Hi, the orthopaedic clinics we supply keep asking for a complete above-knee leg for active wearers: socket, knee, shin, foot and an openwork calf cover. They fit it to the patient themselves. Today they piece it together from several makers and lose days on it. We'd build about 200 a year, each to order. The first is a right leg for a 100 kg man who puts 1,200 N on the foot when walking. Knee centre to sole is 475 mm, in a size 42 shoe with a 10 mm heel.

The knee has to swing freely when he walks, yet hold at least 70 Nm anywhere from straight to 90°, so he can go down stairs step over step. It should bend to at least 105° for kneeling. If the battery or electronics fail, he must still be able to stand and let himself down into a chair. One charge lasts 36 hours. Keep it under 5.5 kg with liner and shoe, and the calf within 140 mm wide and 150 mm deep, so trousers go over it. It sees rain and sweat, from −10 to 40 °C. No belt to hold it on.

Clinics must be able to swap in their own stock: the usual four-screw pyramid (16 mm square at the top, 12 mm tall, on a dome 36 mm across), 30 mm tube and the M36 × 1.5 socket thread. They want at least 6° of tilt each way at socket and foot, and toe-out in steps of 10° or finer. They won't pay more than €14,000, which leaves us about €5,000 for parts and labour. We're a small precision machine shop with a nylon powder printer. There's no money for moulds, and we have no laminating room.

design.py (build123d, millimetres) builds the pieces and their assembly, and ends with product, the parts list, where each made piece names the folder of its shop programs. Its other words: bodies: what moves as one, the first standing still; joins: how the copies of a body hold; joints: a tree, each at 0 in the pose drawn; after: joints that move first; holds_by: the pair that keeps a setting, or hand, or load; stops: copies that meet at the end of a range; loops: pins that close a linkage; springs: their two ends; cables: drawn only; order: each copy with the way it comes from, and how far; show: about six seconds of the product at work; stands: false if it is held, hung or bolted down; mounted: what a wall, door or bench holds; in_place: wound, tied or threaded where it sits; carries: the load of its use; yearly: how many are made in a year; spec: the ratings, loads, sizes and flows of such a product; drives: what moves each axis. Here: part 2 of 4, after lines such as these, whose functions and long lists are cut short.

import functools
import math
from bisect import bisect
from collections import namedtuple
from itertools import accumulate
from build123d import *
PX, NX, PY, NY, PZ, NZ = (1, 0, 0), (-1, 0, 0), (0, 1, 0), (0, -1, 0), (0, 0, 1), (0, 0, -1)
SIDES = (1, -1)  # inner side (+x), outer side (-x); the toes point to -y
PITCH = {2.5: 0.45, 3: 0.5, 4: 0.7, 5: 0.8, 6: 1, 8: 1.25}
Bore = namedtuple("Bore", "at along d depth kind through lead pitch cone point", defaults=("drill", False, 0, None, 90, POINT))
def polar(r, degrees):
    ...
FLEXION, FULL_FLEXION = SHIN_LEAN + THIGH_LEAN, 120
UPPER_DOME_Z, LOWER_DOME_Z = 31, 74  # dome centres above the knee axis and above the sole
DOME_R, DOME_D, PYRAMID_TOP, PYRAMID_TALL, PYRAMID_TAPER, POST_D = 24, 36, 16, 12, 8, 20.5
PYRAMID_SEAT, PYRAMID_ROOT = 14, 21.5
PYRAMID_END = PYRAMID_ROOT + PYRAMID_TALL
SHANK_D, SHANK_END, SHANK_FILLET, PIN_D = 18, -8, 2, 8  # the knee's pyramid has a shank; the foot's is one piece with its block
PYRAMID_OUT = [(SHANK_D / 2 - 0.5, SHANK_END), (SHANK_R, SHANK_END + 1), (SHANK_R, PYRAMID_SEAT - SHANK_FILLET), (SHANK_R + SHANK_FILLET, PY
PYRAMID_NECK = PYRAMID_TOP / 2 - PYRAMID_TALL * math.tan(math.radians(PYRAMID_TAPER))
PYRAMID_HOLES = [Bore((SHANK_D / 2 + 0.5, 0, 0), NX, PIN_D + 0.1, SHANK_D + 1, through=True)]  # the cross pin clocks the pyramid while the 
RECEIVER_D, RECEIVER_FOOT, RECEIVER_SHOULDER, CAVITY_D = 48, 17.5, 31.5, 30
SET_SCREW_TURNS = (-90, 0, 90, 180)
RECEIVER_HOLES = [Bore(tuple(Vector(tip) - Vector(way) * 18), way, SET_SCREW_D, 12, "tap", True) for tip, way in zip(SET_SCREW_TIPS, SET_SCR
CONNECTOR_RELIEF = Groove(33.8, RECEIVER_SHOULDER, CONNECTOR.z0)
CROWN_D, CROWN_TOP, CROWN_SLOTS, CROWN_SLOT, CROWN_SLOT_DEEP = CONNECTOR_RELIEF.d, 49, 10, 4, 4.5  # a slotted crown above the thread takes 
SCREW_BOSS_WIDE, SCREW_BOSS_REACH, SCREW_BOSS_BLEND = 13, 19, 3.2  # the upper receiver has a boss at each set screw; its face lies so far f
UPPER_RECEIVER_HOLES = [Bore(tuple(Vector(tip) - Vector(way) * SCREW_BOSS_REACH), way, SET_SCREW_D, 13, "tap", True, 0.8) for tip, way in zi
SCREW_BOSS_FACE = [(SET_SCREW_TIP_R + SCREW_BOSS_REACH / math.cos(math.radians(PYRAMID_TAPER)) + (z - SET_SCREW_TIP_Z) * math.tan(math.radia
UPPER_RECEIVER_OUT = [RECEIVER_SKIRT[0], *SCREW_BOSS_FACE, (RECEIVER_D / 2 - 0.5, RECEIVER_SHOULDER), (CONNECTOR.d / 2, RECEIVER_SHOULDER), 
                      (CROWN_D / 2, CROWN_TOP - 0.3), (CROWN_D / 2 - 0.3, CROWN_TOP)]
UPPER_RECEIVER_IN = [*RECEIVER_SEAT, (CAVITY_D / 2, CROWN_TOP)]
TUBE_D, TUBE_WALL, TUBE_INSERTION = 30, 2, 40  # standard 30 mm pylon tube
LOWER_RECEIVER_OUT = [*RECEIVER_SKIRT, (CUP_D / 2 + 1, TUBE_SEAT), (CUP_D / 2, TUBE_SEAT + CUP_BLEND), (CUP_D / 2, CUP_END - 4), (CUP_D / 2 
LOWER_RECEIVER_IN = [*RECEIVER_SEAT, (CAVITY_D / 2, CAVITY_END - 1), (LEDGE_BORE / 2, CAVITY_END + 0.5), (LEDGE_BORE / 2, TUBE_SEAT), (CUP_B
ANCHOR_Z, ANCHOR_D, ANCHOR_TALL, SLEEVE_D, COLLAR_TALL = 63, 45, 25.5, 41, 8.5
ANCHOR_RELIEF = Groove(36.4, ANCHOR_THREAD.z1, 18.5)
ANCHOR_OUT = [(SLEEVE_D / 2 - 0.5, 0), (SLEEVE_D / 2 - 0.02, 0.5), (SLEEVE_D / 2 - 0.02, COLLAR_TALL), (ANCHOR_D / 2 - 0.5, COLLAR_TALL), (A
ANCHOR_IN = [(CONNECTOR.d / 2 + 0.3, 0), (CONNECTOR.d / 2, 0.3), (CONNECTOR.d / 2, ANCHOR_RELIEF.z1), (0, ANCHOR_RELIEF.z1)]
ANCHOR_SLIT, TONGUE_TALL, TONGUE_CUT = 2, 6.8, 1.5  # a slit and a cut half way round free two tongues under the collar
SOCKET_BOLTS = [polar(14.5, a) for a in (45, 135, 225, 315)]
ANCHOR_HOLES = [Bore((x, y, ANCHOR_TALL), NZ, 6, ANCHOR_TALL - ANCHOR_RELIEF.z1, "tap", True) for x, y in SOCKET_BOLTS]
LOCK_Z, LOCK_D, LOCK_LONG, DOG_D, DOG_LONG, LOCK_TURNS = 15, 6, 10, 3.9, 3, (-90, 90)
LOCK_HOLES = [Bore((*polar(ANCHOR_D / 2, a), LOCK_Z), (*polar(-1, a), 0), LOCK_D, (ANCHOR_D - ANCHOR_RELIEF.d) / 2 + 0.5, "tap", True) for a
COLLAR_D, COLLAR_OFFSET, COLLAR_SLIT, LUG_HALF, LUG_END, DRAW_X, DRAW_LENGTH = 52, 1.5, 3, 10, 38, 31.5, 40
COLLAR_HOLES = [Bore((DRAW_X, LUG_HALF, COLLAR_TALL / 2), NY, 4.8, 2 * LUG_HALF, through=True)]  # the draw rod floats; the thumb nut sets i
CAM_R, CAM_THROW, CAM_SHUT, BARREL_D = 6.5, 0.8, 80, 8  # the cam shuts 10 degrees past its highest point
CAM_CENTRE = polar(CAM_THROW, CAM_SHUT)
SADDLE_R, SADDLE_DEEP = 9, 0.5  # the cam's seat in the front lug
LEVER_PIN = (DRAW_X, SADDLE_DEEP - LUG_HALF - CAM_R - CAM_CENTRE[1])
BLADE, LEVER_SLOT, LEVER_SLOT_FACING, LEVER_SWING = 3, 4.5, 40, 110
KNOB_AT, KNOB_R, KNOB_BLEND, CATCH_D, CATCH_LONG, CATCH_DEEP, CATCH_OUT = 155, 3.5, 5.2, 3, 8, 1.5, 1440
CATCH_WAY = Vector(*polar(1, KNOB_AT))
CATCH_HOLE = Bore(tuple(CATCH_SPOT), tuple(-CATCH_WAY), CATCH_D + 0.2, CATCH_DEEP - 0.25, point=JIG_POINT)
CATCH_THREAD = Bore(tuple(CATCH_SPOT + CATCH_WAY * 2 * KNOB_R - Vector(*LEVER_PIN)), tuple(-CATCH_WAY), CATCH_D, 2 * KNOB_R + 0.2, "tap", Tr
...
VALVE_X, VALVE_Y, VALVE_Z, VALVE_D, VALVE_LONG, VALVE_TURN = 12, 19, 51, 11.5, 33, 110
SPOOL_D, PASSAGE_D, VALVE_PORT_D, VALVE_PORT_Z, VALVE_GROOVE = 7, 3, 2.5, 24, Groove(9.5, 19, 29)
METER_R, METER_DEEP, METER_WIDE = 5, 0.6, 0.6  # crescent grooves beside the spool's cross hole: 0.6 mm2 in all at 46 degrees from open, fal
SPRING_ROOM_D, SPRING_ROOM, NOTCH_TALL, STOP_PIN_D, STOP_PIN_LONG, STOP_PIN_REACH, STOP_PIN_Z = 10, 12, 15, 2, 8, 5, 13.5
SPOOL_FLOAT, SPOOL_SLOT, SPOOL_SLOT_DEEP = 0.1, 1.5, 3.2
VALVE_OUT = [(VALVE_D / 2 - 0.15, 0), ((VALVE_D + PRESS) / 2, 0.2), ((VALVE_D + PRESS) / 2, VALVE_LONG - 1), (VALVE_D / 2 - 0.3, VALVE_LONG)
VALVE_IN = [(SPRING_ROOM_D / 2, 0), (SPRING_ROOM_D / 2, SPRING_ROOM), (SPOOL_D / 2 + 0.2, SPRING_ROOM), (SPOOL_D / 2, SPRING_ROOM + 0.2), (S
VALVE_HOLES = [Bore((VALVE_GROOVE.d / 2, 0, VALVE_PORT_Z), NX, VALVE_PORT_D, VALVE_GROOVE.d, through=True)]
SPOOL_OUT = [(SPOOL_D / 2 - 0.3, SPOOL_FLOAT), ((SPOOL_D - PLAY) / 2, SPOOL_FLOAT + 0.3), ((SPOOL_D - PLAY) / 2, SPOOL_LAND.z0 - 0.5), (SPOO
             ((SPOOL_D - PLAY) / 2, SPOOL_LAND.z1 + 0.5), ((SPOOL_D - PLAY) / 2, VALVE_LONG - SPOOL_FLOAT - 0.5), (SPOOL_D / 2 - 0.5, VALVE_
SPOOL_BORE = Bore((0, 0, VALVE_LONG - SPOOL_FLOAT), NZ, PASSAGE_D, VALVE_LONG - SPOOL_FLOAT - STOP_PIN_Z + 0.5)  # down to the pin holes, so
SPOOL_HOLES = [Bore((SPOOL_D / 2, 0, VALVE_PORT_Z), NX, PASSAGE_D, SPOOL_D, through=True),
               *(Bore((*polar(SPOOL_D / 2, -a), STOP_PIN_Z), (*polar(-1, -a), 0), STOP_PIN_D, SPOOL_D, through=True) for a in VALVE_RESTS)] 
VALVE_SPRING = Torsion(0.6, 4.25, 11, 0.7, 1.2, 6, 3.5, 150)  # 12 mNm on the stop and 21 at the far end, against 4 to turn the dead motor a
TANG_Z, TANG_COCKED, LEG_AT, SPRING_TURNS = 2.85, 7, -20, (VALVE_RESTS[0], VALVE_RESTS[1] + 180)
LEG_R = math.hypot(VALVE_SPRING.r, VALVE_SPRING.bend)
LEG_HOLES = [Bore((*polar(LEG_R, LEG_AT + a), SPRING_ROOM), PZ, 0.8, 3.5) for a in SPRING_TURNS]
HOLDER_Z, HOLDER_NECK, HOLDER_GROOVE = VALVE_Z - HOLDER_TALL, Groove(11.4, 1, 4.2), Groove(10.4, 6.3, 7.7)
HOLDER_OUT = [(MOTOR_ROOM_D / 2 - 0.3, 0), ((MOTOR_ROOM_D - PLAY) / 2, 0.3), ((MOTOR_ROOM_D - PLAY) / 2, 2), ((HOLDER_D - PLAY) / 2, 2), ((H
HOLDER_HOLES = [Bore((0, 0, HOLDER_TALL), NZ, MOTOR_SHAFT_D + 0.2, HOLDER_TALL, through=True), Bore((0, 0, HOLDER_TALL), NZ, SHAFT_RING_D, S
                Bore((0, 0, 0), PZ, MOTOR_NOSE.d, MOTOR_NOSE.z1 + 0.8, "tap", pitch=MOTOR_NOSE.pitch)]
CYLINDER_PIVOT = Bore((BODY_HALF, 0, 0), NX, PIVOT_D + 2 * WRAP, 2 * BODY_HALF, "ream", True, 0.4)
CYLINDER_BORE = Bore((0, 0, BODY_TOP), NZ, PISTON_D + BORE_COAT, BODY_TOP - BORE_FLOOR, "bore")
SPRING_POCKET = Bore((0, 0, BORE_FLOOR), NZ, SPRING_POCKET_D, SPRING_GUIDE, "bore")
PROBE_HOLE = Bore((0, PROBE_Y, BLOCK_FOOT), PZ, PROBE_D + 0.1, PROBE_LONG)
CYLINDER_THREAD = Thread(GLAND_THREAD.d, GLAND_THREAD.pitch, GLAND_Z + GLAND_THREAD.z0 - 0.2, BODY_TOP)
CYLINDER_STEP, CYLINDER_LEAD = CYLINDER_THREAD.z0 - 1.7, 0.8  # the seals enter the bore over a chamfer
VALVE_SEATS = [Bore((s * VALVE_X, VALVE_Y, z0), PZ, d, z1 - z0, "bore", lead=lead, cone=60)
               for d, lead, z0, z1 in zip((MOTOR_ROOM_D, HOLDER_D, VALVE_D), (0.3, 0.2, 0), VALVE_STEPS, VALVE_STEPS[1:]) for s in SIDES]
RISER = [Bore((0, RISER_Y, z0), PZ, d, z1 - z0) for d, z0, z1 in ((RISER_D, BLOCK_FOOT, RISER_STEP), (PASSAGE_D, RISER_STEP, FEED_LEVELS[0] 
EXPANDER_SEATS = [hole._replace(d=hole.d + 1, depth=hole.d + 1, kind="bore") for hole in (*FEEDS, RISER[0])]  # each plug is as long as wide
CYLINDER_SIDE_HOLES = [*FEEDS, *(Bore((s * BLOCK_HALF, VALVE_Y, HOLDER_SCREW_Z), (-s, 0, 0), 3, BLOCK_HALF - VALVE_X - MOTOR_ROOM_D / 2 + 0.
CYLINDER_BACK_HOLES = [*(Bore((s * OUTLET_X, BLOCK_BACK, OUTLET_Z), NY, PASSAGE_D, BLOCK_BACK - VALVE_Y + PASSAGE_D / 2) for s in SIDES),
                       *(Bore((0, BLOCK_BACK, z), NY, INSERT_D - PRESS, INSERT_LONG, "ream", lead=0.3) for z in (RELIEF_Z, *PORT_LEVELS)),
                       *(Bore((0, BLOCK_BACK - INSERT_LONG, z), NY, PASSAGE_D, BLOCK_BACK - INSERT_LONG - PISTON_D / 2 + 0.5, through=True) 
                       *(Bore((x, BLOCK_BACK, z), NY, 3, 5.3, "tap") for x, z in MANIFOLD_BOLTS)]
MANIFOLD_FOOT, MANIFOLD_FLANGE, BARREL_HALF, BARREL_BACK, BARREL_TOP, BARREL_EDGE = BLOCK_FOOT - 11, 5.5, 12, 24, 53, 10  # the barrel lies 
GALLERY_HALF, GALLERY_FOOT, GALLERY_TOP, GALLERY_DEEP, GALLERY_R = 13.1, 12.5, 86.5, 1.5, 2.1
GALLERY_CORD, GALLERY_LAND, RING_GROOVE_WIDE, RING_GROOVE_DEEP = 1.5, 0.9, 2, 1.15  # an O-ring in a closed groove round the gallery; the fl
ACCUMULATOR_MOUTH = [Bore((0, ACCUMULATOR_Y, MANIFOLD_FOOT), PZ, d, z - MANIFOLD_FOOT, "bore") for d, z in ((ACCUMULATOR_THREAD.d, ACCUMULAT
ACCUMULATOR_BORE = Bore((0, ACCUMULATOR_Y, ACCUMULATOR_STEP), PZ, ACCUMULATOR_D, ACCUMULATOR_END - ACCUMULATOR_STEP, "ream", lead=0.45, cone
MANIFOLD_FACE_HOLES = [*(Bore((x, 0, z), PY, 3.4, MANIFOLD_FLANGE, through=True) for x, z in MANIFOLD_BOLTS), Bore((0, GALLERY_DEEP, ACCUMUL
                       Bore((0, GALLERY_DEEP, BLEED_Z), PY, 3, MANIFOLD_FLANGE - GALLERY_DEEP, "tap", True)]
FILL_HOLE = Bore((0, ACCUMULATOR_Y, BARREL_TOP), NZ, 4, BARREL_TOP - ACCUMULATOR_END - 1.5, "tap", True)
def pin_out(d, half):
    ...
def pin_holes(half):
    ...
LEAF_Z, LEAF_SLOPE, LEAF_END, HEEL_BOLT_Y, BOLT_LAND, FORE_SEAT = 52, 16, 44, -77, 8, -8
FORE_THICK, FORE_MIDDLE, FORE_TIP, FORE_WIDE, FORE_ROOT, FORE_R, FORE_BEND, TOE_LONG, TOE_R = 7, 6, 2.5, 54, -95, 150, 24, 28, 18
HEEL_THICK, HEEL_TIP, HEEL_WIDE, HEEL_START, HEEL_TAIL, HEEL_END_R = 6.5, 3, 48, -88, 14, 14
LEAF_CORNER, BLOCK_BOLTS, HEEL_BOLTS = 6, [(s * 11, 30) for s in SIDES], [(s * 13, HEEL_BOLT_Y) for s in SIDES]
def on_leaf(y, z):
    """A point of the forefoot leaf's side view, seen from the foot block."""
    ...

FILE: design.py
FOOT_BLOCK_HOLES = [Bore((x, *on_leaf(y, FORE_THICK)), (0, *polar(1, 90 + LEAF_SLOPE)), 8, 15, "tap") for x, y in BLOCK_BOLTS]
# Rows: distance ahead of the tube, outer side, inner side, bottom, top, fullness, height of the widest line
SHELL_ROWS = [(-67, -32, 32, 12, 106, (3, 4), 45), (-25, -33, 33, 12, 108, (3, 4), 45), (10, -34, 34, 10, 106, (3, 4), 44), (45, -37, 36, 6, 89, (2.8, 4), 38), (75, -41, 39, 4, 72, (2.7, 4), 32),
              (105, -45, 43, 4, 57, (2.7, 4), 28), (135, -45, 45, 5, 47, (2.8, 4), 26), (155, -42, 44, 7, 44, (3, 4), 26), (192, -39, 42, 10, 41, (3, 4), 27)]
SHELL_ENDS, SHELL_WALL, SHELL_TOP = ((30, 0), (28, 0.4)), 2.8, 87
RIB, HEEL_HOOK, TOE_RIB_X, HEEL_RIB_X, SIDE_RIBS = 2.4, 3, 9, 4, [(FORE_WIDE, -133, 30), (HEEL_WIDE, 27, 38)]  # side ribs: the leaf's width, place and height
FOOTBED = [(-215, 24), (-150, 17.3, 60), (-80, 17.3, 80), (5, 27.2, 80), (95, 27.2)]  # 10 mm heel height
SHOE_ROWS = [(-77, -41, 41, 4, 132, (3.2, 5), 32), (-30, -42, 42, 4, 140, (3.2, 5), 32), (15, -43, 43, 4, 143, (3.2, 5), 31), (45, -45, 44, 4, 128, (3.2, 5), 29), (75, -48, 46, 4, 105, (2.9, 5), 27),
             (105, -51, 48, 4, 84, (2.7, 5), 25), (135, -52, 49, 5, 66, (2.6, 5), 25), (155, -49, 48, 7, 59, (2.7, 5), 26), (202, -46, 46, 10, 52, (2.8, 5), 28)]
SHOE_ENDS = ((38, 0), (42, 1))
SOLE_PLAN = [(0, 81), (30, 70), (43, 35), (44, -20), (47, -80), (51, -135), (46, -177), (27, -200), (0, -207), (-29, -199), (-48, -174), (-54, -133), (-50, -80), (-45, -20), (-43, 35), (-30, 70)]
SOLE_UNDER, SOLE_OVER, SOLE_EDGE = [(-220, 16), (-140, 0, 200), (95, 0)], [(-220, 39), (-140, 26, 200), (95, 33)], 8
SHOE_COLLAR = [(-36, 150), (-34, 110, 8), (12, 97, 35), (58, 108, 25), (95, 104)]
SHOE_MOUTH = [(25, -42, 14), (33, 5, 40), (28, 66, 26)]
SOLE_LINES, SOLE_LINE = (6, 15), 1.2  # two grooves run round the sole, so far below its rim
EYELETS, EYELET_D, EYELET_RING, LACE_WIDE = [(18, -121), (19, -108), (20, -94), (22, -80), (24, -66), (27, -54)], 4, 9, 5.5
TOE_CAP = [(60, -220), (60, -143), (45, -143, 2), (34, -182, 26)]
EYESTAY = [(15, -128, 2), (17, -134, 3), (44, -134, 6), (60, -112), (60, -96), (36, -116, 6), (34, -20), (14, -20), (11, -123, 4)]
BOW, BOW_R, BOW_CORD = (25, -45, 147), 6.5, 2.8
LACE_END, LACE_END_R = [(31, -43, 148), (50, -38, 162), (70, -34, 169), (88, -34, 164)], 1.8
QUARTERS, SEAM = [[(-104, 20), (-96, 60, 10), (-52, 84, 10), (-30, 20)], [(18, 20), (34, 80, 12), (95, 88), (95, 20)]], 1.2  # side panel and heel counter, sewn on over the upper
TOE_TIP = [(-215, 22), (-197, 40)]

# ---------------------------------------------------------------- cover (origin: knee axis)
FULL = (2.2, 2.5)
COVER_ROWS = [(-341, -32, 33, -32, 37, FULL, 0), (-306, -35, 32, -32, 40, FULL, 1), (-260, -42, 33, -35, 48, FULL, 3), (-214, -53, 41, -44, 61, FULL, 5), (-168, -62, 48, -50, 73, FULL, 7), (-115, -68, 52, -52, 79, FULL, 8),
              (-60, -65, 53, -52, 71, FULL, 6), (-26, -62, 57, -51, 61, FULL, 3), (-8, -59, 58, -50, 54, FULL, 0), (12, -52, 52, -46, 45, FULL, -4), (40, -38, 39, -36, 30, FULL, -9)]
COVER_WALL, SEAM_Y, SEAM_GAP, WINDOW_CORNER = 3, 18, 0.2, 2
COVER_WINGS = [[(-60, 38), (-24, 38, 20), (-2, 29, 40), (26, 6, 40)], [(-60, 38), (-33, 38, 20), (-4, 24, 40), (26, 0, 40)]]  # inner, outer
COVER_RIM = [(33, -50, 60), (42, -92, 60), (58, -134, 40), (95, -160)]  # cut low at the back for full flexion with the socket leaned back
COVER_DIP = [(-70, 4), (-36, 35, 8), (1, 21, 55), (40, 37.5, 7), (70, 7)]
GRIPS, GRIP_WIDE, GRIP_PROUD = [(-116, -78), (-143, -121)], 13, 3.5  # two raised grips on the back shell, at the inner seam
# Windows: the way each faces in degrees from the front toward the inner side, and its corners (across, height)
FRONT_WINDOWS = [
    (-29, [(-9, 9), (-1, 11), (7, 7), (4, -5), (-8, 0)]), (17, [(-22, 6), (-1, 8), (15, 12), (25, 8), (24, 2), (-13, -28), (-25, -12)]), (62, [(-2, 13), (8, 3), (6, -14), (-7, 2)]),
    (-26, [(-12, -10), (1, -13), (15, -35), (-7, -52), (-17, -43)]), (31, [(-20, -37), (11, -13), (22, -25), (12, -48), (-4, -53)]), (70, [(-3, -34), (9, -44), (7, -56), (-10, -53)]),
    (-5, [(1, -49), (17, -64), (7, -84), (-14, -79), (-18, -65)]), (-50, [(0, -58), (12, -66), (17, -85), (-5, -94), (-16, -74)]), (40, [(-12, -69), (5, -63), (21, -71), (13, -96), (-11, -97), (-21, -90)]),
    (-18, [(0, -96), (15, -100), (22, -108), (11, -139), (-8, -132), (-26, -122), (-25, -111)]), (47, [(-16, -113), (15, -115), (24, -125), (14, -134), (-7, -136), (-26, -136)]),
    (-32, [(-13, -152), (1, -146), (13, -152), (16, -160), (10, -170), (-17, -182)]), (31, [(-16, -150), (22, -149), (24, -155), (-8, -182), (-24, -172)]),
    (-26, [(-19, -197), (3, -188), (18, -197), (17, -204), (-16, -211)]), (53, [(6, -173), (14, -187), (7, -201), (-14, -199), (-13, -188)]),
    (6, [(-19, -256), (1, -254), (19, -249), (19, -257), (5, -265), (-8, -267), (-18, -262)]),
    (-25, [(-9, -274), (2, -273), (10, -279), (14, -297), (7, -316), (-1, -319), (-11, -308), (-14, -288)]), (40, [(-15, -274), (7, -267), (15, -274), (11, -296), (-8, -298)]),
    (-32, [(-10, -314), (-1, -324), (11, -329), (12, -336), (-9, -335)]), (23, [(-7, -323), (1, -308), (8, -312), (3, -332), (-5, -332)]),
    # on the flanks
    (-69, [(12, 10), (15, -12), (-3, -20), (-15, -6), (-5, 6)]), (-72, [(18, -26), (19, -46), (0, -60), (-19, -46), (-4, -30)]), (-78, [(2, -78), (16, -100), (5, -114), (-17, -104), (-16, -68)]),
    (-74, [(21, -124), (19, -150), (9, -160), (-19, -148), (-15, -134), (5, -125)]), (-76, [(16, -172), (16, -200), (-2, -208), (-17, -192), (-15, -162)]),
    (-72, [(11, -239), (16, -254), (9, -266), (-16, -262), (-13, -246)]), (-79, [(11, -275), (12, -298), (-1, -308), (-12, -296), (-10, -272)]), (-76, [(11, -312), (10, -332), (-10, -330), (-8, -316)]),
    (86, [(-3, -15), (8, -8), (8, -36), (-1, -34), (-9, -25)]), (82, [(-6, -68), (12, -57), (13, -92), (2, -106), (-13, -98)]), (84, [(-12, -145), (3, -134), (12, -140), (11, -166), (-7, -162)]),
    (87, [(-2, -176), (11, -180), (8, -208), (-9, -203)]), (77, [(-13, -257), (-1, -243), (12, -247), (11, -262), (2, -263)]), (91, [(-4, -273), (8, -271), (7, -302), (-7, -293)]),
    (72, [(-12, -308), (3, -305), (13, -318), (9, -332), (-14, -328)])]
# Behind the damper, which can reach 80 C, the windows are pairs of slits too narrow for a finger: the way each pair faces, and the foot and top of both
SLIT_WIDE, SLIT_AT = 5, (-4.5, 4.5)
DAMPER_SLITS = [(128, (-163, -136), (-161, -138)), (155, (-162, -150), (-171, -153)), (183, (-167, -157), (-165, -157)), (211, (-172, -153), (-168, -151)), (237, (-158, -142), (-164, -138)),
                (135, (-204, -179), (-206, -176)), (170, (-209, -182), (-207, -178)), (201, (-205, -182), (-206, -185)), (231, (-207, -178), (-206, -176))]
BACK_WINDOWS = [
    *((facing, [(x - SLIT_WIDE / 2, foot), (x + SLIT_WIDE / 2, foot), (x + SLIT_WIDE / 2, top), (x - SLIT_WIDE / 2, top)]) for facing, *pair in DAMPER_SLITS for x, (foot, top) in zip(SLIT_AT, pair)),
    (148, [(-11, -246), (12, -243), (8, -266), (-5, -276), (-10, -264)]), (182, [(-4, -244), (9, -246), (12, -266), (1, -277), (-11, -268)]), (219, [(-14, -245), (13, -246), (12, -268), (4, -277), (-10, -266)]),
    (158, [(-14, -287), (-1, -277), (14, -284), (13, -298), (4, -304), (-12, -296)]), (208, [(-14, -284), (-6, -276), (14, -287), (11, -297), (-11, -303)]),
    (152, [(-7, -307), (8, -312), (5, -332), (-6, -329)]), (184, [(-5, -310), (4, -308), (9, -330), (-8, -332)]), (214, [(-7, -311), (6, -305), (6, -328), (-3, -332)])]
MOUNT_Z, MOUNT_D, MOUNT_TALL, MOUNT_LUG, MOUNT_BOLT_Y = -228, 38, 18, 8, 24  # mounts and closures
ARM_THICK, ARM_TALL, COVER_LUG_D, FRONT_LUG, BACK_LUG = 8, 9, 11, 10, 4
COVER_BOLTS = [(43, BRACKET_Z), (-59, BRACKET_Z), (28, MOUNT_Z), (-39, MOUNT_Z)]
COVER_MAGNETS, COVER_MAGNET = [(48, -45), (-57, -45), (24, -310), (-26, -310)], (5, 3)
BRACKET_FOOT, BRACKET_TALL = 5, 16


# ================================================================ modelling helpers
def section(x, y0, y1, z0, z1, n, mid, warp=0.0):
    """The outline across X at x: y0 to y1 wide at height mid, z0 to z1 high. n, above and below mid: 2 an ellipse, 3 full, 6 nearly square. warp curves its y0 side ahead along X."""
    y, half, edges = (y0 + y1) / 2, (y1 - y0) / 2, []
    for high, power in zip((z1 - mid, z0 - mid), n):
        if abs(high) < 1e-6:
            edges.append(Edge.make_line((x, y1, mid), (x, y0, mid)))
            continue
        turns = [k * math.pi / 400 for k in range(401)]
        rise = [abs(math.sin(t)) ** (2 / power) if 0 < k < 400 else 0 for k, t in enumerate(turns)]
        fine = [Vector(x, y + half * math.copysign(abs(math.cos(t)) ** (2 / power), math.cos(t)), mid + high * r) for t, r in zip(turns, rise)]
        fine = [p + Vector(warp * ((y1 - p.Y) / (y1 - y0)) ** 2, 0, 0) for p in fine]
        run = [0, *accumulate((b - a).length for a, b in zip(fine, fine[1:]))]
        spots = [(bisect(run, s := run[-1] * k / 12) - 1, s) for k in range(1, 12)]
        points = [fine[0], *(fine[i] + (fine[i + 1] - fine[i]) * ((s - run[i]) / (run[i + 1] - run[i])) for i, s in spots), fine[-1]]
        ways = [Vector(0, 0, math.copysign(run[-1] / 12, way * high)) for way in (1, -1)]
        edges.append(Edge.make_spline(points, ways, parameters=list(range(13)), scale=False))
    return Wire(edges)


def rounded(row, depth, dome):
    """Rows that close an end over depth, round in plan; dome, from 0 to 1, lets the top fall toward the tip."""
    x, y0, y1, z0, z1, n, mid = row
    y = (y0 + y1) / 2
    return [(x + depth * (1 - math.sqrt(1 - f * f)), y + (y0 - y) * f, y + (y1 - y) * f, z0, mid + (z1 - mid) * f**dome, n, mid) for f in (0.12, 0.2, 0.3, 0.4, 0.5, 0.6, 0.7, 0.8, 0.87, 0.93, 0.97, 0.99, 1)]


def even(rows):
    """Rows at even steps, on curves that pass through the given ones and never overshoot them: a loft through uneven sections bulges."""
    flat = [(*r[:5], *(r[5] if isinstance(r[5], tuple) else (r[5], r[5])), r[6]) for r in rows]
    steps = [math.hypot(b[0] - a[0], max(abs(v - u) for u, v in zip(a[1:5], b[1:5]))) for a, b in zip(flat, flat[1:])]
    rates = [[(v - u) / h for u, v in zip(a, b)] for a, b, h in zip(flat, flat[1:], steps)]
    slopes = [rates[0], *([2 * p * q / (p + q) if p * q > 0 else 0 for p, q in zip(a, b)] for a, b in zip(rates, rates[1:])), rates[-1]]
    out, count = [], min(max(round(sum(steps) / 15), 20), 40)
    for i in range(count):
        s, k = i * sum(steps) / (count - 1), 0
        while k < len(steps) - 1 and s > steps[k]:
            s, k = s - steps[k], k + 1
        t, h = s / steps[k], steps[k]
        r = [(1 + 2 * t) * (1 - t) ** 2 * a + t * (1 - t) ** 2 * h * p + t * t * (3 - 2 * t) * b + t * t * (t - 1) * h * q for a, b, p, q in zip(flat[k], flat[k + 1], slopes[k], slopes[k + 1])]
        out.append((*r[:5], (r[5], r[6]), r[7]))
    return out


def body(rows, at, wall=0.0, ends=(None, None)):
    """A smooth solid along the X of at, through rows (x, y0, y1, z0, z1, n, mid); mid may be left off.
    ends: (depth, dome) for a rounded end, None for a square one. With wall: the room inside, which runs out past a square end."""
    rows = [(*r[:6], r[6] if len(r) > 6 else (r[3] + r[4]) / 2) for r in rows]
    if wall:
        near = [(rows[max(k - 1, 0)], rows[min(k + 1, len(rows) - 1)]) for k in range(len(rows))]
        rows = [(r[0], *(r[i] + wall * math.hypot(1, (b[i] - a[i]) / (b[0] - a[0])) * (1 if i % 2 else -1) for i in range(1, 5)), *r[5:]) for r, (a, b) in zip(rows, near)]
    for way, end in zip((1, -1), ends):
        first, *rest = rows[::way]
        first = (first[0] + way * (wall if end else -bool(wall)), *first[1:])
        rows = ((rounded(first, way * (end[0] - wall), end[1]) if end else [first]) + rest)[::way]
    return Solid.make_loft([at * section(*r) for r in even(rows)])


UPRIGHT = Plane((0, 0, 0), x_dir=PZ, z_dir=PY)  # rows that run up a link
FORWARD = Plane((0, 0, 0), x_dir=NY, z_dir=PZ)  # rows that run toward the toes
SIDE_VIEW, FRONT_VIEW = Plane.YZ, Plane.XZ  # (y, z) and (x, z)


def joined(arcs):
    """A face bounded by arcs (start, middle or None, end) and the straight lines between them."""
    edges = []
    for (a, m, b), (after, _, _) in zip(arcs, arcs[1:] + arcs[:1]):
        if m is not None and (a - b).length > 1e-5:
            edges.append(Edge.make_three_point_arc(a, m, b))
        if (after - b).length > 1e-5:
            edges.append(Edge.make_line(b, after))
    face = Face(Wire(edges))
    return face if face.normal_at().Z > 0 else -face


def outline(corners):
    """A face from corners (u, v) or (u, v, radius)."""
    points, arcs = [Vector(*c[:2]) for c in corners], []
    for k, (p, corner) in enumerate(zip(points, corners)):
        if len(corner) < 3 or not corner[2]:
            arcs.append((p, None, p))
            continue
        back, ahead = (points[k - 1] - p).normalized(), (points[(k + 1) % len(points)] - p).normalized()
        half, r = math.acos(back.dot(ahead)) / 2, corner[2]
        arcs.append((p + back * (r / math.tan(half)), p + (back + ahead).normalized() * (r / math.sin(half) - r), p + ahead * (r / math.tan(half))))
    return joined(arcs)


def symmetric(side):
    """The outline of one side's corners and their mirror image."""
    return outline([*side, *((-c[0], *c[1:]) for c in side[::-1])])


def above(line, top=400):
    return outline([*line, (line[-1][0], top), (line[0][0], top)])


def belt(circles):
    """The outline round circles (u, v, r) listed anticlockwise; a negative r is a hollow curve."""
    ways = []
    for (u, v, r), (u2, v2, r2) in zip(circles, circles[1:] + circles[:1]):
        ways.append(math.atan2(v2 - v, u2 - u) - math.acos(max(-1, min(1, round((r - r2) / math.hypot(u2 - u, v2 - v), 12)))))
    arcs = []
    for (u, v, r), start, end in zip(circles, ways[-1:] + ways[:-1], ways):
        sweep = (end - start) % math.tau if r > 0 else -((start - end) % math.tau)
        arcs.append(tuple(Vector(u + r * math.cos(a), v + r * math.sin(a)) for a in (start, start + sweep / 2, end)))
    return joined(arcs)


def half_section(out, bore=()):
    """Half of a turned piece from its outside and its bore, both as rising (r, z); a third number is the radius of an arc that ends there, negative if it is hollow."""
    def run(points):
        edges = []
        for a, b in zip(points, points[1:]):
            p, q = Vector(*a[:2]), Vector(*b[:2])
            if len(b) > 2:
                sag = b[2] - math.copysign(math.sqrt(b[2] ** 2 - (q - p).length ** 2 / 4), b[2])
                edges.append(Edge.make_three_point_arc(p, (p + q) / 2 + Vector(q.Y - p.Y, p.X - q.X).normalized() * sag, q))
            elif (q - p).length > 1e-6:
                edges.append(Edge.make_line(p, q))
        return edges

    bore = list(bore) or [(0, out[0][1])]
    if bore[-1][1] < out[-1][1]:
        bore.append((0, out[-1][1]))
    return FRONT_VIEW * Face(Wire(run([bore[0], *out]) + run([*bore, out[-1][:2]])))


def plain_bore(d, out):
    return [(d / 2, out[0][1]), (d / 2, out[-1][1])]


def pitch_of(hole):
    return hole.pitch or PITCH[hole.d]


def pilot_of(hole):
    """Diameter and full depth of the drill that goes first."""
    if hole.kind == "tap":
        return round(hole.d - pitch_of(hole), 2), hole.depth + 2 * pitch_of(hole)
    return (round(hole.d - 0.2, 1), hole.depth + 0.8) if hole.kind == "ream" else (hole.d, hole.depth)


def far_end(hole):
    """A through hole seen from its other mouth, for the chamfer there."""
    return hole._replace(at=tuple(Vector(hole.at) + Vector(hole.along) * hole.depth), along=tuple(-Vector(hole.along)))


def cut_holes(holes):
    """Takes the holes out of the piece that is being built."""
    for hole in holes:
        r, (pilot, drilled) = hole.d / 2, pilot_of(hole)
        wall = [(r + hole.lead, 0), (r, hole.lead / math.tan(math.radians(hole.cone / 2)))] if hole.lead else [(r, 0)]
        wall.append((r, hole.depth))
        if hole.through or hole.kind == "bore":
            wall.append((0, hole.depth))
        else:
            wall += [(pilot / 2, hole.depth), (pilot / 2, drilled)] * (hole.kind != "drill") + [(0, drilled + pilot / 2 * hole.point)]
        add(Plane(hole.at, z_dir=hole.along) * Solid.revolve(FRONT_VIEW * outline([(0, 0), *wall]), 360, Axis.Z), mode=Mode.SUBTRACT)


def cut_grooves(*grooves):
    for d, z0, z1 in grooves:
        revolve(FRONT_VIEW * outline([(d / 2, z0), (d, z0), (d, z1), (d / 2, z1)]), Axis.Z, mode=Mode.SUBTRACT)


def turned(out, bore=(), grooves=(), holes=()):
    with BuildPart() as piece:
        revolve(half_section(out, bore), Axis.Z)
        cut_grooves(*grooves)
        cut_holes(holes)
    return piece.part


def ring(outer, inner, tall):
    with BuildPart() as piece:
        with BuildSketch():
            Circle(outer / 2)
            if inner:
                Circle(inner / 2, mode=Mode.SUBTRACT)
        extrude(amount=tall)
    return piece.part


def slit_ring(outer, lug_half, lug_end, blend):
    """A collar's plan, with its pair of lugs toward +x."""
    root = math.sqrt((outer / 2 + blend) ** 2 - (lug_half + blend) ** 2)
    return belt([(0, 0, outer / 2), (root, -lug_half - blend, -blend), (lug_end - 2, 2 - lug_half, 2), (lug_end - 2, lug_half - 2, 2), (root, lug_half + blend, -blend)])


def grown(rows, by):
    return [(r[0], r[1] - by, r[2] + by, r[3] - by, r[4] + by, *r[5:]) for r in rows]


# ================================================================ socket and coupler
def girth(row, out=0.0, up=0.0):
    """A line round the thigh, so far outside and above a row. Toward the brim the lines climb over the hip."""
    z, x0, x1, y0, y1, n = grown([row], out)[0][:6]
    t = min(max((z + up - BRIM_RISE_FROM) / (SOCKET_ROWS[-1][0] - BRIM_RISE_FROM), 0), 1)
    return UPRIGHT * section(z + up, x0, x1, y0, y1, n if isinstance(n, tuple) else (n, n), (y0 + y1) / 2, BRIM_RISE * t * t * (3 - 2 * t))


def girths(rows):
    return [girth(row) for row in even([(*row, 0) for row in rows])]


def cup(*runs):
    """A solid lofted through runs of lines that lead up its inside, over its rim and down its outside."""
    return Solid(Shell([Face(runs[0][0]), *(face for run in runs for face in Shell.make_loft(run).faces()), Face(runs[-1][-1])])).fix()


def brim():
    """The lines of the flare, the bead and the hollow under it, each an arc that goes on from the last."""
    turn = math.radians(BRIM_FLARE)
    hollow_r = BRIM_FLARE_R + (2 * BRIM_BEAD_R * math.cos(turn) - SOCKET_WALL) / (1 - math.cos(turn))
    at, facing, runs = Vector(0, 0), 180, []
    for r, sweep in ((BRIM_FLARE_R, -BRIM_FLARE), (BRIM_BEAD_R, -180), (-hollow_r, BRIM_FLARE)):
        points = [at - Vector(*polar(r, facing)) + Vector(*polar(r, facing + sweep * k / 6)) for k in range(7)]
        runs.append([girth(SOCKET_ROOM[-1], p.X, p.Y) for p in points])
        at, facing = points[-1], facing + sweep
    return runs


def make_socket():
    """Total-contact suction socket with a thick end and a flared, rolled brim."""
    flare, bead, hollow = brim()
    with BuildPart() as socket:
        add(cup(girths(SOCKET_ROOM), flare, bead, hollow, [hollow[-1], *girths(SOCKET_ROWS)[-2::-1]]))
        with BuildSketch(Plane.XY.offset(SOCKET_END)):
            Circle(SOCKET_NECK_D / 2)
            with Locations((NECK_EAR, 0)):
                Circle(NECK_EAR_R)
        extrude(amount=SOCKET_ROWS[1][0] - SOCKET_END)
        with BuildSketch(Plane(RESIN_HOLE.at, z_dir=RESIN_HOLE.along)):
            Circle(RESIN_BOSS_D / 2)
        extrude(amount=RESIN_HOLE.depth)
        valve_seat = Plane((AIR_VALVE_X, 0, AIR_VALVE_Z), z_dir=NX)
        with BuildPart():
            with BuildSketch(valve_seat):
                Circle(AIR_BOSS_D / 2)
            extrude(amount=14)
            add(body(grown(SOCKET_ROOM, SOCKET_WALL / 4), UPRIGHT), mode=Mode.SUBTRACT)
        plate_seat = [(PLATE_D / 2 - PLATE_EDGE + 0.3, SOCKET_FLOOR - PLATE_THICK), (PLATE_D / 2 + 0.3, SOCKET_FLOOR - PLATE_THICK + PLATE_EDGE, PLATE_EDGE), (PLATE_D / 2 + 0.3, SOCKET_FLOOR)]
        r, top = ANCHOR_D / 2 + 0.2, ANCHOR_Z + ANCHOR_TALL
        anchor_seat = [(r + 0.5, SOCKET_END), (r, SOCKET_END + 0.5), (r, top - ANCHOR_SEAT_R), (r - ANCHOR_SEAT_R, top, ANCHOR_SEAT_R)]
        for recess in (plate_seat, anchor_seat):
            revolve(half_section(recess), Axis.Z, mode=Mode.SUBTRACT)
        cut_holes([Bore(valve_seat.origin, NX, AIR_VALVE_D + 0.2, 18, through=True), RESIN_HOLE, *(Bore((x, y, top), PZ, SPACER_D + 0.2, SOCKET_GRIP, through=True) for x, y in SOCKET_BOLTS)])
    return socket.part


def make_socket_plate():
    return turned(PLATE_OUT, holes=PLATE_HOLES)


def make_socket_spacer():
    return turned(SPACER_OUT, plain_bore(SPACER_BORE, SPACER_OUT))


def make_anchor():
    """Carries the socket. Its lock screws hold the leg's turn; the coupler collar presses its two tongues on the receiver's thread, which takes out the play with 30 Nm of friction."""
    with BuildPart() as anchor:
        revolve(half_section(ANCHOR_OUT, ANCHOR_IN), Axis.Z)
        with Locations((0, 0, ANCHOR_RELIEF.z0)):
            Cylinder(ANCHOR_RELIEF.d / 2, ANCHOR_RELIEF.z1 - ANCHOR_RELIEF.z0, align=(Align.CENTER, Align.CENTER, Align.MIN), mode=Mode.SUBTRACT)
        with BuildSketch():
            Rectangle(ANCHOR_D, ANCHOR_SLIT, align=(Align.MIN, Align.CENTER))
        extrude(amount=TONGUE_TALL, mode=Mode.SUBTRACT)
        with BuildSketch(Plane.XY.offset(TONGUE_TALL)):
            Rectangle(ANCHOR_D, ANCHOR_D, align=(Align.MIN, Align.CENTER))
        extrude(amount=TONGUE_CUT, mode=Mode.SUBTRACT)
        cut_holes(ANCHOR_HOLES + LOCK_HOLES)
    return anchor.part


def receiver_plan():
    """The skirt with its four bosses, which run out past their turned faces."""
    half, blend = SCREW_BOSS_WIDE / 2, SCREW_BOSS_BLEND
    root, end = math.sqrt((RECEIVER_D / 2 + blend) ** 2 - (half + blend) ** 2), SCREW_BOSS_FACE[1][0] + 1
    boss = [(root, -half - blend, -blend), (end, 1 - half, 1), (end, half - 1, 1), (root, half + blend, -blend), (0, 0, RECEIVER_D / 2)]
    return belt([(*tuple(Vector(x, y).rotate(Axis.Z, turn))[:2], r) for turn in SET_SCREW_TURNS for x, y, r in boss])


def make_upper_receiver():
    with BuildPart() as receiver:
        revolve(half_section(UPPER_RECEIVER_OUT, UPPER_RECEIVER_IN), Axis.Z)
        cut_grooves(CONNECTOR_RELIEF)
        extrude(receiver_plan(), amount=CROWN_TOP + 1, mode=Mode.INTERSECT)
        with BuildSketch(Plane.XY.offset(CROWN_TOP)):
            with PolarLocations(CAVITY_D / 2, CROWN_SLOTS, LOCK_TURNS[0]):
                Rectangle(2 * CROWN_SLOT, CROWN_SLOT)
        extrude(amount=-CROWN_SLOT_DEEP, mode=Mode.SUBTRACT)
        cut_holes(UPPER_RECEIVER_HOLES)
    return receiver.part


def make_lower_receiver():
    return turned(LOWER_RECEIVER_OUT, LOWER_RECEIVER_IN, holes=RECEIVER_HOLES)


def collar_plan():
    with BuildSketch() as plan:
        add(Pos(COLLAR_OFFSET, 0) * slit_ring(COLLAR_D, LUG_HALF, LUG_END - COLLAR_OFFSET, 3.2))
        with Locations((DRAW_X + CAM_CENTRE[0], SADDLE_DEEP - LUG_HALF - SADDLE_R)):
            Circle(SADDLE_R, mode=Mode.SUBTRACT)
    return plan.face()

COLLAR_BORE = Bore((0, 0, COLLAR_TALL), NZ, SLEEVE_D, COLLAR_TALL, "bore", True, 0.4)


def make_coupler_collar():
    """2 kN in the draw rod bend the roots of the lugs with 275 MPa, of 503 at yield."""
    with BuildPart() as collar:
        extrude(collar_plan(), amount=COLLAR_TALL)
        with BuildSketch():
            Rectangle(LUG_END + 1, COLLAR_SLIT, align=(Align.MIN, Align.CENTER))
        extrude(amount=COLLAR_TALL, mode=Mode.SUBTRACT)
        cut_holes([COLLAR_BORE, *COLLAR_HOLES, CATCH_HOLE])
    return collar.part


def lever_plan():
    collar, r = Vector(COLLAR_OFFSET, 0) - Vector(*LEVER_PIN), COLLAR_D / 2
    knob, blend = r + KNOB_R, r + BLADE + KNOB_BLEND
    apart = math.degrees(math.acos((knob**2 + blend**2 - (KNOB_R + KNOB_BLEND) ** 2) / (2 * knob * blend)))
    circles = [(Vector(*CAM_CENTRE), CAM_R), (collar, -r), (collar + CATCH_WAY * knob, KNOB_R), (collar + Vector(*polar(blend, KNOB_AT + apart)), -KNOB_BLEND), (collar, r + BLADE)]
    return belt([(p.X, p.Y, r) for p, r in circles])


def make_coupler_lever():
    """An eccentric with a blade that lies round the collar. At 2 kN in the draw rod, 35 N on the knob work it when greased."""
    with BuildPart() as lever:
        extrude(lever_plan(), amount=COLLAR_TALL)
        with BuildSketch(Plane.XY.offset(COLLAR_TALL / 2).rotated((0, 0, LEVER_SLOT_FACING))):
            Rectangle(2 * CAM_R, 3 * CAM_R, align=(Align.MIN, Align.CENTER))
        extrude(amount=LEVER_SLOT / 2, both=True, mode=Mode.SUBTRACT)
        cut_holes([*LEVER_HOLES, CATCH_THREAD])
    return lever.part


def make_lever_barrel():
    return turned(BARREL_OUT, holes=BARREL_HOLES)


def cut_flanks():
    """Takes the pyramid's four flanks off the post of the piece that is being built."""
    flank = FRONT_VIEW * outline([(PYRAMID_NECK, PYRAMID_ROOT), (POST_D, PYRAMID_ROOT), (POST_D, PYRAMID_END), (PYRAMID_TOP / 2, PYRAMID_END)])
    for turn in SET_SCREW_TURNS:
        extrude(flank.rotate(Axis.Z, turn), amount=POST_D, both=True, mode=Mode.SUBTRACT)


def make_pyramid():
    with BuildPart() as pyramid:
        revolve(half_section(PYRAMID_OUT), Axis.Z)
        cut_flanks()
        cut_holes(PYRAMID_HOLES)
    return pyramid.part


# ================================================================ knee head
def head_side():
    return SIDE_VIEW * belt(HEAD_CIRCLES)


def head_front():
    return FRONT_VIEW * belt([(HEAD_HALF, -HUB_R - 5, 0), (HEAD_HALF - SHOULDER_R, SHOULDER_Z, SHOULDER_R), (SHOULDER_R - HEAD_HALF, SHOULDER_Z, SHOULDER_R), (-HEAD_HALF, -HUB_R - 5, 0)])


def ear_room():
    """What the frame's ear and wall sweep, from the hard stop past straight to the hard stop past full flexion."""
    touch, back = (Vector(EAR_R, z).rotate(Axis.Z, FULL_FLEXION + OVERBEND) for z in (-math.sqrt(EAR_ROOM**2 - EAR_R**2), -70))
    corner, cheek = (Vector(y, LEDGE_Z).rotate(Axis.Z, -OVERSTRETCH) for y in (-math.sqrt(EAR_ROOM**2 - LEDGE_Z**2), -50))
    far = [cheek, Vector(-50, -35), Vector(back.X, -35), back]
    return SIDE_VIEW * joined([(touch, (touch + corner).normalized() * EAR_ROOM, corner), *((p, None, p) for p in far)])


def head_window(gap=0.0, foot=-HUB_R):
    return FRONT_VIEW * symmetric([(WINDOW_HALF - gap, foot), (WINDOW_HALF - gap, WINDOW_TOP - gap, WINDOW_R - gap)])


def fork_slot():
    return FRONT_VIEW * symmetric([(FORK_HALF, -HUB_R - 10), (FORK_HALF, FORK_TOP, FORK_R)])


@functools.cache
def head_blank():
    with BuildPart() as blank:
        extrude(head_side(), amount=HEAD_HALF + 1, both=True)
        extrude(head_front(), amount=50, both=True, mode=Mode.INTERSECT)
        flank_edges = [edge for face in blank.faces() if abs(face.normal_at().X) > 0.1 for edge in face.edges()]
        fillet([edge for edge in flank_edges if flank_edges.count(edge) == 1], HEAD_EDGE)
    return blank.part


def make_knee_head():
    with BuildPart() as head:
        add(head_blank())
        for s in SIDES:
            extrude(Pos(s * HUB_HALF, 0, 0) * ear_room(), amount=HEAD_HALF, dir=(s, 0, 0), mode=Mode.SUBTRACT)
            cut_holes([Bore((s * HEAD_HALF, 0, UPPER_DOME_Z), (-s, 0, 0), CAP_SEAT_D, HEAD_HALF - CAP_SEAT, "bore")])
        extrude(Pos(0, -HUB_R, 0) * head_window(), amount=30, dir=NY, mode=Mode.SUBTRACT)
        extrude(Pos(0, FORK_FLOOR, 0) * fork_slot(), amount=30, dir=PY, mode=Mode.SUBTRACT)
        cut_holes([*HEAD_CROSS_HOLES, HEAD_SEAT, *HEAD_SET_SCREWS])
    return head.part


def make_knee_cap():
    """The dark panel in the head's front; its apron lines the pocket behind the stop rollers."""
    with BuildPart() as cap:
        extrude(Pos(0, -HUB_R, 0) * head_window(KNEE_CAP_GAP, CHEEK_Z), amount=30, dir=NY)
        extrude(head_side(), amount=HEAD_HALF, both=True, mode=Mode.INTERSECT)
        lining = -HUB_R - KNEE_CAP_LINING
        extrude(SIDE_VIEW * outline([(lining, 0), (lining, KNEE_CAP_BROW, 5), (-50, KNEE_CAP_BROW), (-50, 0)]), amount=HEAD_HALF, both=True, mode=Mode.SUBTRACT)
        with BuildSketch(FRONT_VIEW.offset(-ROLLER_Y - KNEE_CAP_NOTCH_R)):
            with Locations(*((s * ROLLER_X, KNEE_CAP_BROW) for s in SIDES)):
                Circle(KNEE_CAP_NOTCH_R)
        extrude(amount=ROLLER_D, mode=Mode.SUBTRACT)
    return cap.part


def make_stop_roller():
    return ring(ROLLER_D, ROLLER_BORE, ROLLER_WIDE)


def make_roller_sleeve():
    return turned(ROLLER_SLEEVE_OUT, plain_bore(ROLLER_SLEEVE_BORE, ROLLER_SLEEVE_OUT), ROLLER_GROOVES)


def make_crank_pin():
    return turned(pin_out(PIVOT_D, CRANK_PIN_HALF), grooves=[CRANK_GROOVE])


def make_knee_axle():
    with BuildPart() as axle:
        revolve(half_section(AXLE_OUT), Axis.Z)
        with Locations((0, AXLE_FLAT, 0)):
            Box(AXLE_D, AXLE_D, AXLE_FLAT_WIDE, align=(Align.CENTER, Align.MIN, Align.CENTER), mode=Mode.SUBTRACT)
        cut_holes(AXLE_HOLES)
    return axle.part


def make_magnet_carrier():
    return turned(CARRIER_OUT, holes=CARRIER_HOLES)


def make_cross_pin():
    return turned(pin_out(PIN_D, CROSS_PIN_HALF), holes=pin_holes(CROSS_PIN_HALF))


def make_pivot_pin():
    return turned(pin_out(PIVOT_D, PIVOT_PIN_HALF), holes=pin_holes(PIVOT_PIN_HALF))


def make_pin_cap():
    return turned(CAP_OUT, CAP_IN, [CAP_WAIST])


# ================================================================ knee frame
def bay_outline(grow=0.0):
    reach = math.sqrt((WAIST_R + WAIST_BLEND) ** 2 - WAIST_BLEND**2)
    side = [(BAY_HALF - BAY_R, BAY_END + BAY_R, BAY_R), (BAY_HALF - WAIST_BLEND, WAIST_Z - reach, WAIST_BLEND), (BAY_HALF, WAIST_Z, -WAIST_R),
            (BAY_HALF - WAIST_BLEND, WAIST_Z + reach, WAIST_BLEND), (BAY_HALF - BAY_R, BAY_TOP - BAY_R, BAY_R)]
    return belt([(s * x, z, r + grow) for s in SIDES for x, z, r in side[::s]])


def bay(grow=0.0):
    return FRONT_VIEW * bay_outline(grow)


def trough():
    return SIDE_VIEW * Pos(ROLLER_Y, ROLLER_Z) * Face(Wire.make_circle(ROLLER_D / 2))


def make_knee_frame():
    """Two side walls, a front web and a floor on a slit neck for the standard 30 mm tube."""
    with BuildPart() as frame:
        extrude(SIDE_VIEW * outline(FRAME_BACK), amount=FRAME_HALF, both=True)
        flanks = frame.faces().filter_by(Axis.X)
        fillet([e for face in flanks for e in face.edges()], FRAME_EDGE)
        extrude(FRONT_VIEW * symmetric(FRAME_FLANK), amount=60, both=True, mode=Mode.INTERSECT)
        extrude(SIDE_VIEW * outline([(FRAME_FRONT, 0), (WEB_BACK, 0), (WEB_BACK, STOP_BAR_TOP), (FRAME_FRONT, STOP_BAR_TOP)]), amount=STOP_BAR_HALF, both=True)
        extrude(trough(), amount=FRAME_HALF, both=True, mode=Mode.SUBTRACT)
        with BuildSketch(*(SIDE_VIEW.offset(s * FRAME_HALF) for s in SIDES)):
            SlotCenterPoint((FLUTE_Y, sum(FLUTE_ENDS) / 2), (FLUTE_Y, FLUTE_ENDS[0]), FLUTE_WIDE)
        extrude(amount=FLUTE_DEEP, both=True, mode=Mode.SUBTRACT)
        with BuildSketch(Plane.XY.offset(FRAME_END)):
            Circle(NECK_D / 2)
        extrude(amount=NECK_TOP - FRAME_END)
        extrude(Pos(0, WEB_BACK, 0) * FRONT_VIEW.location * symmetric(FRAME_ROOM), amount=80, dir=PY, mode=Mode.SUBTRACT)
        extrude(Pos(0, BAY_FLOOR, 0) * bay(), amount=10, dir=NY, mode=Mode.SUBTRACT)
        with BuildSketch(Plane.XY.offset(FRAME_END)):
            Rectangle(NECK_SLIT, NECK_D + 2)
        extrude(amount=SLIT_TOP - FRAME_END, mode=Mode.SUBTRACT)
        cut_holes(FRAME_BORES + [far_end(FRAME_BORES[0])] + EAR_MOUTHS + FRAME_SIDE_HOLES + FRAME_BACK_HOLES + FRAME_FRONT_HOLES + FRAME_END_HOLES)
    return frame.part


def make_flexion_pad():
    return ring(PAD_D, 0, PAD_TALL)


def axle_cap_holes(thick):
    return [Bore((*polar(AXLE_CAP_BOLT_R, a), thick), NZ, 2.9, thick, through=True, lead=1.35) for a in AXLE_CAP_BOLTS]


def make_axle_cap():
    """Closes the outer main bearing."""
    with BuildPart() as cap:
        with BuildSketch():
            Circle(AXLE_CAP_R)
        extrude(amount=AXLE_CAP_THICK)
        fillet(cap.faces().sort_by(Axis.Z)[-1].edges(), 1)
        cut_holes([Bore((0, 0, 0), PZ, AXLE_D + 1, AXLE_CAP_THICK - AXLE_CAP_WALL, "bore"), *axle_cap_holes(AXLE_CAP_THICK)])
    return cap.part


def make_sensor_cap():
    """Closes the inner main bearing and holds the angle sensor 1 mm from its magnet; the tail covers the lead."""
    with BuildPart() as cap:
        extrude(belt([(0, 0, AXLE_CAP_R), (SENSOR_CAP_TAIL, 0, SENSOR_CAP_TAIL_R)]), amount=SENSOR_CAP_THICK)
        fillet(cap.faces().sort_by(Axis.Z)[-1].edges(), 1)
        with BuildSketch():
            Circle(SENSOR_D / 2 + 0.25)
            with Locations((SENSOR_CAP_TAIL / 2, 0)):
                SlotCenterToCenter(SENSOR_CAP_TAIL, SENSOR_CAP_WAY)
        extrude(amount=SENSOR_CAP_THICK - AXLE_CAP_WALL, mode=Mode.SUBTRACT)
        cut_holes(axle_cap_holes(SENSOR_CAP_THICK))
    return cap.part


def clamp_plan():
    return slit_ring(CLAMP_D, CLAMP_LUG, CLAMP_END, 4.2).rotate(Axis.Z, 90)


CLAMP_BORE = Bore((0, 0, CLAMP_TALL), NZ, NECK_D + 0.04, CLAMP_TALL, "bore", True, 0.5)


def make_tube_clamp():
    with BuildPart() as clamp:
        extrude(clamp_plan(), amount=CLAMP_TALL)
        with BuildSketch():
            Rectangle(NECK_SLIT, CLAMP_END + 1, align=(Align.CENTER, Align.MIN))
        extrude(amount=CLAMP_TALL, mode=Mode.SUBTRACT)
        cut_holes([CLAMP_BORE, *CLAMP_HOLES])
    return clamp.part


def make_tube():
    return ring(TUBE_D, TUBE_D - 2 * TUBE_WALL, TUBE_LENGTH)


def badge_outline():
    return symmetric(BADGE_SIDE)


def make_front_housing():
    """The knee's dark front, over the cell and the board; its joint face is y = 0."""
    with BuildPart() as housing:
        rows = [(z, -half, half, 0, depth, 2.8, 0) for z, half, depth in HOUSING_ROWS]
        add(body(rows, Plane((0, 0, 0), x_dir=PZ, z_dir=NY)))
        with BuildPart(mode=Mode.SUBTRACT) as room:
            extrude(bay(), amount=HOUSING_ROOM, dir=NY)
            chamfer(room.faces().sort_by(Axis.Y)[0].edges(), HOUSING_CHAMFER)
        extrude(bay(FOAM_WIDE + 0.1), amount=FOAM_SQUEEZED, dir=NY, mode=Mode.SUBTRACT)
        cut_holes([Bore((BEEPER[0], -HOUSING_ROOM, BOARD_Z + BEEPER[1]), NY, SOUND_HOLE, 5, through=True)])
        seat = Pos(0, -BADGE_SEAT, BADGE_Z) * FRONT_VIEW.location * Face(badge_outline().outer_wire().offset_2d(0.2))
        extrude(seat, amount=5, dir=NY, mode=Mode.SUBTRACT)
        cut_holes([hole for x, z in HOUSING_BOLTS for hole in (Bore((x, 0, z), NY, 3.4, HOUSING_SEAT, through=True), Bore((x, -HOUSING_SEAT, z), NY, 6.2, 10, through=True))])
    return housing.part


def housing_gasket_outline():
    with BuildSketch() as gasket:
        add(bay_outline(FOAM_WIDE))
        add(bay_outline(), mode=Mode.SUBTRACT)
    return gasket.face()


def make_housing_gasket():
    """Closed-cell foam, soft enough for the nylon housing to squeeze between its screws."""
    with BuildPart() as gasket:
        extrude(housing_gasket_outline(), amount=FOAM, dir=PZ)
    return gasket.part


def make_badge():
    with BuildPart() as badge:
        extrude(badge_outline(), amount=BADGE_THICK)
    return badge.part


def make_main_board():
    with BuildPart() as board:
        with BuildSketch():
            RectangleRounded(BOARD_WIDE, BOARD_LONG, BOARD_CORNER)
            with Locations(*BOARD_HOLES):
                Circle(1.35, mode=Mode.SUBTRACT)
        extrude(amount=BOARD_THICK)
    return board.part


# ================================================================ damper
def cylinder_side():
    root = math.sqrt((BOSS_R + BOSS_BLEND) ** 2 - (BOSS_BLEND - BLOCK_FOOT) ** 2)
    corners = [(BLOCK_BACK, BLOCK_FOOT), (BLOCK_BACK, BLOCK_TOP), (BODY_HALF, BODY_TOP), (-BODY_HALF, BODY_TOP), (-BODY_HALF, BODY_FOOT)]
    return SIDE_VIEW * belt([(0, 0, BOSS_R), (root, BLOCK_FOOT - BOSS_BLEND, -BOSS_BLEND), *((y, z, 0) for y, z in corners)])


def make_cylinder():
    """The cylinder with the block behind it that holds both valves and their motors. Each oil room reaches the back face through a spool and through a check valve."""
    with BuildPart() as cylinder:
        extrude(cylinder_side(), amount=BLOCK_HALF, both=True)
        plan = symmetric([(BODY_HALF, -BODY_HALF, BODY_R), (BODY_HALF, BLOCK_FRONT), (BLOCK_HALF, BLOCK_FRONT), (BLOCK_HALF, BLOCK_BACK)])
        extrude(plan, amount=BODY_TOP + 1, both=True, mode=Mode.INTERSECT)
        mouth = [Bore((0, 0, BODY_TOP), NZ, d, BODY_TOP - z, "bore") for d, z in ((CYLINDER_THREAD.d, CYLINDER_THREAD.z0), (CYLINDER_THREAD.d - CYLINDER_THREAD.pitch, CYLINDER_STEP))]
        bore = Bore((0, 0, CYLINDER_STEP), NZ, CYLINDER_BORE.d, CYLINDER_STEP - BORE_FLOOR, "bore", lead=CYLINDER_LEAD)
        cut_holes([*mouth, bore, SPRING_POCKET, PROBE_HOLE, CYLINDER_PIVOT, far_end(CYLINDER_PIVOT), *VALVE_SEATS, *RISER, *CYLINDER_SIDE_HOLES, *EXPANDER_SEATS, *CYLINDER_BACK_HOLES])
    return cylinder.part


def make_gland():
    return turned(GLAND_OUT, GLAND_IN, [GLAND_GROOVE, GLAND_RELIEF], GLAND_HOLES)


def make_guide_bush():
    return turned(BUSH_OUT, plain_bore(BUSH_BORE, BUSH_OUT))


def make_piston_rod():
    return turned(ROD_OUT, grooves=ROD_RELIEFS)


def make_piston():
    return turned(PISTON_OUT, grooves=[GUIDE_GROOVE, PISTON_GROOVE], holes=PISTON_HOLES)


def eye_side():
    blend = 4.2
    root = -math.sqrt((EYE_R + blend) ** 2 - (EYE_NECK / 2 + blend) ** 2)
    return SIDE_VIEW * belt([(0, 0, EYE_R), (-EYE_NECK / 2 - blend, root, -blend), (0.5 - EYE_NECK / 2, 0.5 - EYE_REACH, 0.5), (EYE_NECK / 2 - 0.5, 0.5 - EYE_REACH, 0.5), (EYE_NECK / 2 + blend, root, -blend)])


def make_rod_eye():
    with BuildPart() as eye:
        extrude(eye_side(), amount=EYE_WIDE / 2, both=True)
        cut_holes(EYE_HOLES)
    return eye.part


def valve_notch():
    """The sector of the sleeve in which the stop pin swings."""
    near, far = STOP_PIN_D / 2, VALVE_D
    end = Vector(far, -near).rotate(Axis.Z, -VALVE_TURN)
    return outline([(-near / math.tan(math.radians(VALVE_TURN / 2)), near), (end.X, end.Y), (far, -far), (far, near)])


def make_valve_sleeve():
    with BuildPart() as sleeve:
        revolve(half_section(VALVE_OUT, VALVE_IN), Axis.Z)
        cut_grooves(VALVE_GROOVE)
        extrude(valve_notch(), amount=NOTCH_TALL, dir=PZ, mode=Mode.SUBTRACT)
        cut_holes(VALVE_HOLES + LEG_HOLES)
    return sleeve.part


def make_valve_spool():
    """A hollow rotary spool. Its cross hole gives the free swing, and the crescent grooves the stance damping; it is shut from 76 to 104 degrees."""
    with BuildPart() as spool:
        revolve(half_section(SPOOL_OUT), Axis.Z)
        with BuildSketch(Plane.XY.offset(SPOOL_FLOAT)):
            Rectangle(SPOOL_D + 2, SPOOL_SLOT)
        extrude(amount=SPOOL_SLOT_DEEP, mode=Mode.SUBTRACT)
        for s in SIDES:
            with BuildSketch(Plane.XY.offset(VALVE_PORT_Z)):
                Circle(SPOOL_D)
                with Locations((s * (SPOOL_D / 2 - METER_DEEP - METER_R), 0)):
                    Circle(METER_R, mode=Mode.SUBTRACT)
            extrude(amount=METER_WIDE / 2, both=True, mode=Mode.SUBTRACT)
        cut_holes([SPOOL_BORE, *SPOOL_HOLES])
    return spool.part

def valve_spring_ends():
    """Where the coil begins and ends (degrees round the spool, height), and the tips of its tang and its leg."""
    _, r, coils, pitch, bend, tang, leg, _ = VALVE_SPRING
    start = TANG_COCKED + math.degrees(math.asin(bend / (r - bend)))
    end = LEG_AT - math.degrees(math.atan2(bend, r)) + 360 * coils
    high = TANG_Z + pitch * (end - start) / 360
    return (start, TANG_Z), (end, high), Vector(*polar(math.sqrt(r * (r - 2 * bend)) - tang, TANG_COCKED), TANG_Z), Vector(*polar(LEG_R, LEG_AT), high + bend + leg)


def make_valve_spring():
    """Turns its spool back to the stop when the motor is dead. It is wound up on the bench, by the spool's slot, before the stop pin goes in."""
    wire, r = VALVE_SPRING[:2]
    (_, low), (_, high), tang, leg = valve_spring_ends()
    with BuildPart() as spring:
        with BuildSketch(Plane.XY.offset(low - VALVE_SPRING.pitch / 2)):
            Circle(r + wire / 2)
            Circle(r - wire / 2, mode=Mode.SUBTRACT)
        extrude(amount=high - low + VALVE_SPRING.pitch)
        for tip, root in ((tang, Vector(*polar(r, TANG_COCKED), low)), (leg, Vector(leg.X, leg.Y, high))):
            with BuildSketch(Plane(tip, z_dir=root - tip)):
                Circle(wire / 2)
            extrude(amount=(root - tip).length)
    return spring.part


def make_motor_holder():
    return turned(HOLDER_OUT, grooves=[HOLDER_NECK, HOLDER_GROOVE], holes=HOLDER_HOLES)


def manifold_face():
    return symmetric([(BARREL_HALF + 1.5, MANIFOLD_FOOT, 2), (BLOCK_HALF, BLOCK_FOOT, 2), (BLOCK_HALF, BLOCK_TOP, 2)])


def gallery(grow=0.0):
    return symmetric([(GALLERY_HALF + grow, GALLERY_FOOT - grow, GALLERY_R + grow), (GALLERY_HALF + grow, GALLERY_TOP + grow, GALLERY_R + grow)])


def make_accumulator_housing():
    """Closes the valve block: a low-pressure gallery joins all five ports to the accumulator's bore. Its joint face is y = 0."""
    with BuildPart() as housing:
        extrude(FRONT_VIEW * manifold_face(), amount=MANIFOLD_FLANGE, dir=PY)
        extrude(Pos(0, 0, MANIFOLD_FOOT) * symmetric([(BARREL_HALF, 0), (BARREL_HALF, BARREL_BACK, BARREL_EDGE)]), amount=BARREL_TOP - MANIFOLD_FOOT)
        extrude(FRONT_VIEW * gallery(), amount=GALLERY_DEEP, dir=PY, mode=Mode.SUBTRACT)
        extrude(FRONT_VIEW * (gallery(GALLERY_LAND + RING_GROOVE_WIDE) - gallery(GALLERY_LAND)), amount=RING_GROOVE_DEEP, dir=PY, mode=Mode.SUBTRACT)
        cut_holes([*ACCUMULATOR_MOUTH, ACCUMULATOR_BORE, *MANIFOLD_FACE_HOLES, FILL_HOLE])
    return housing.part
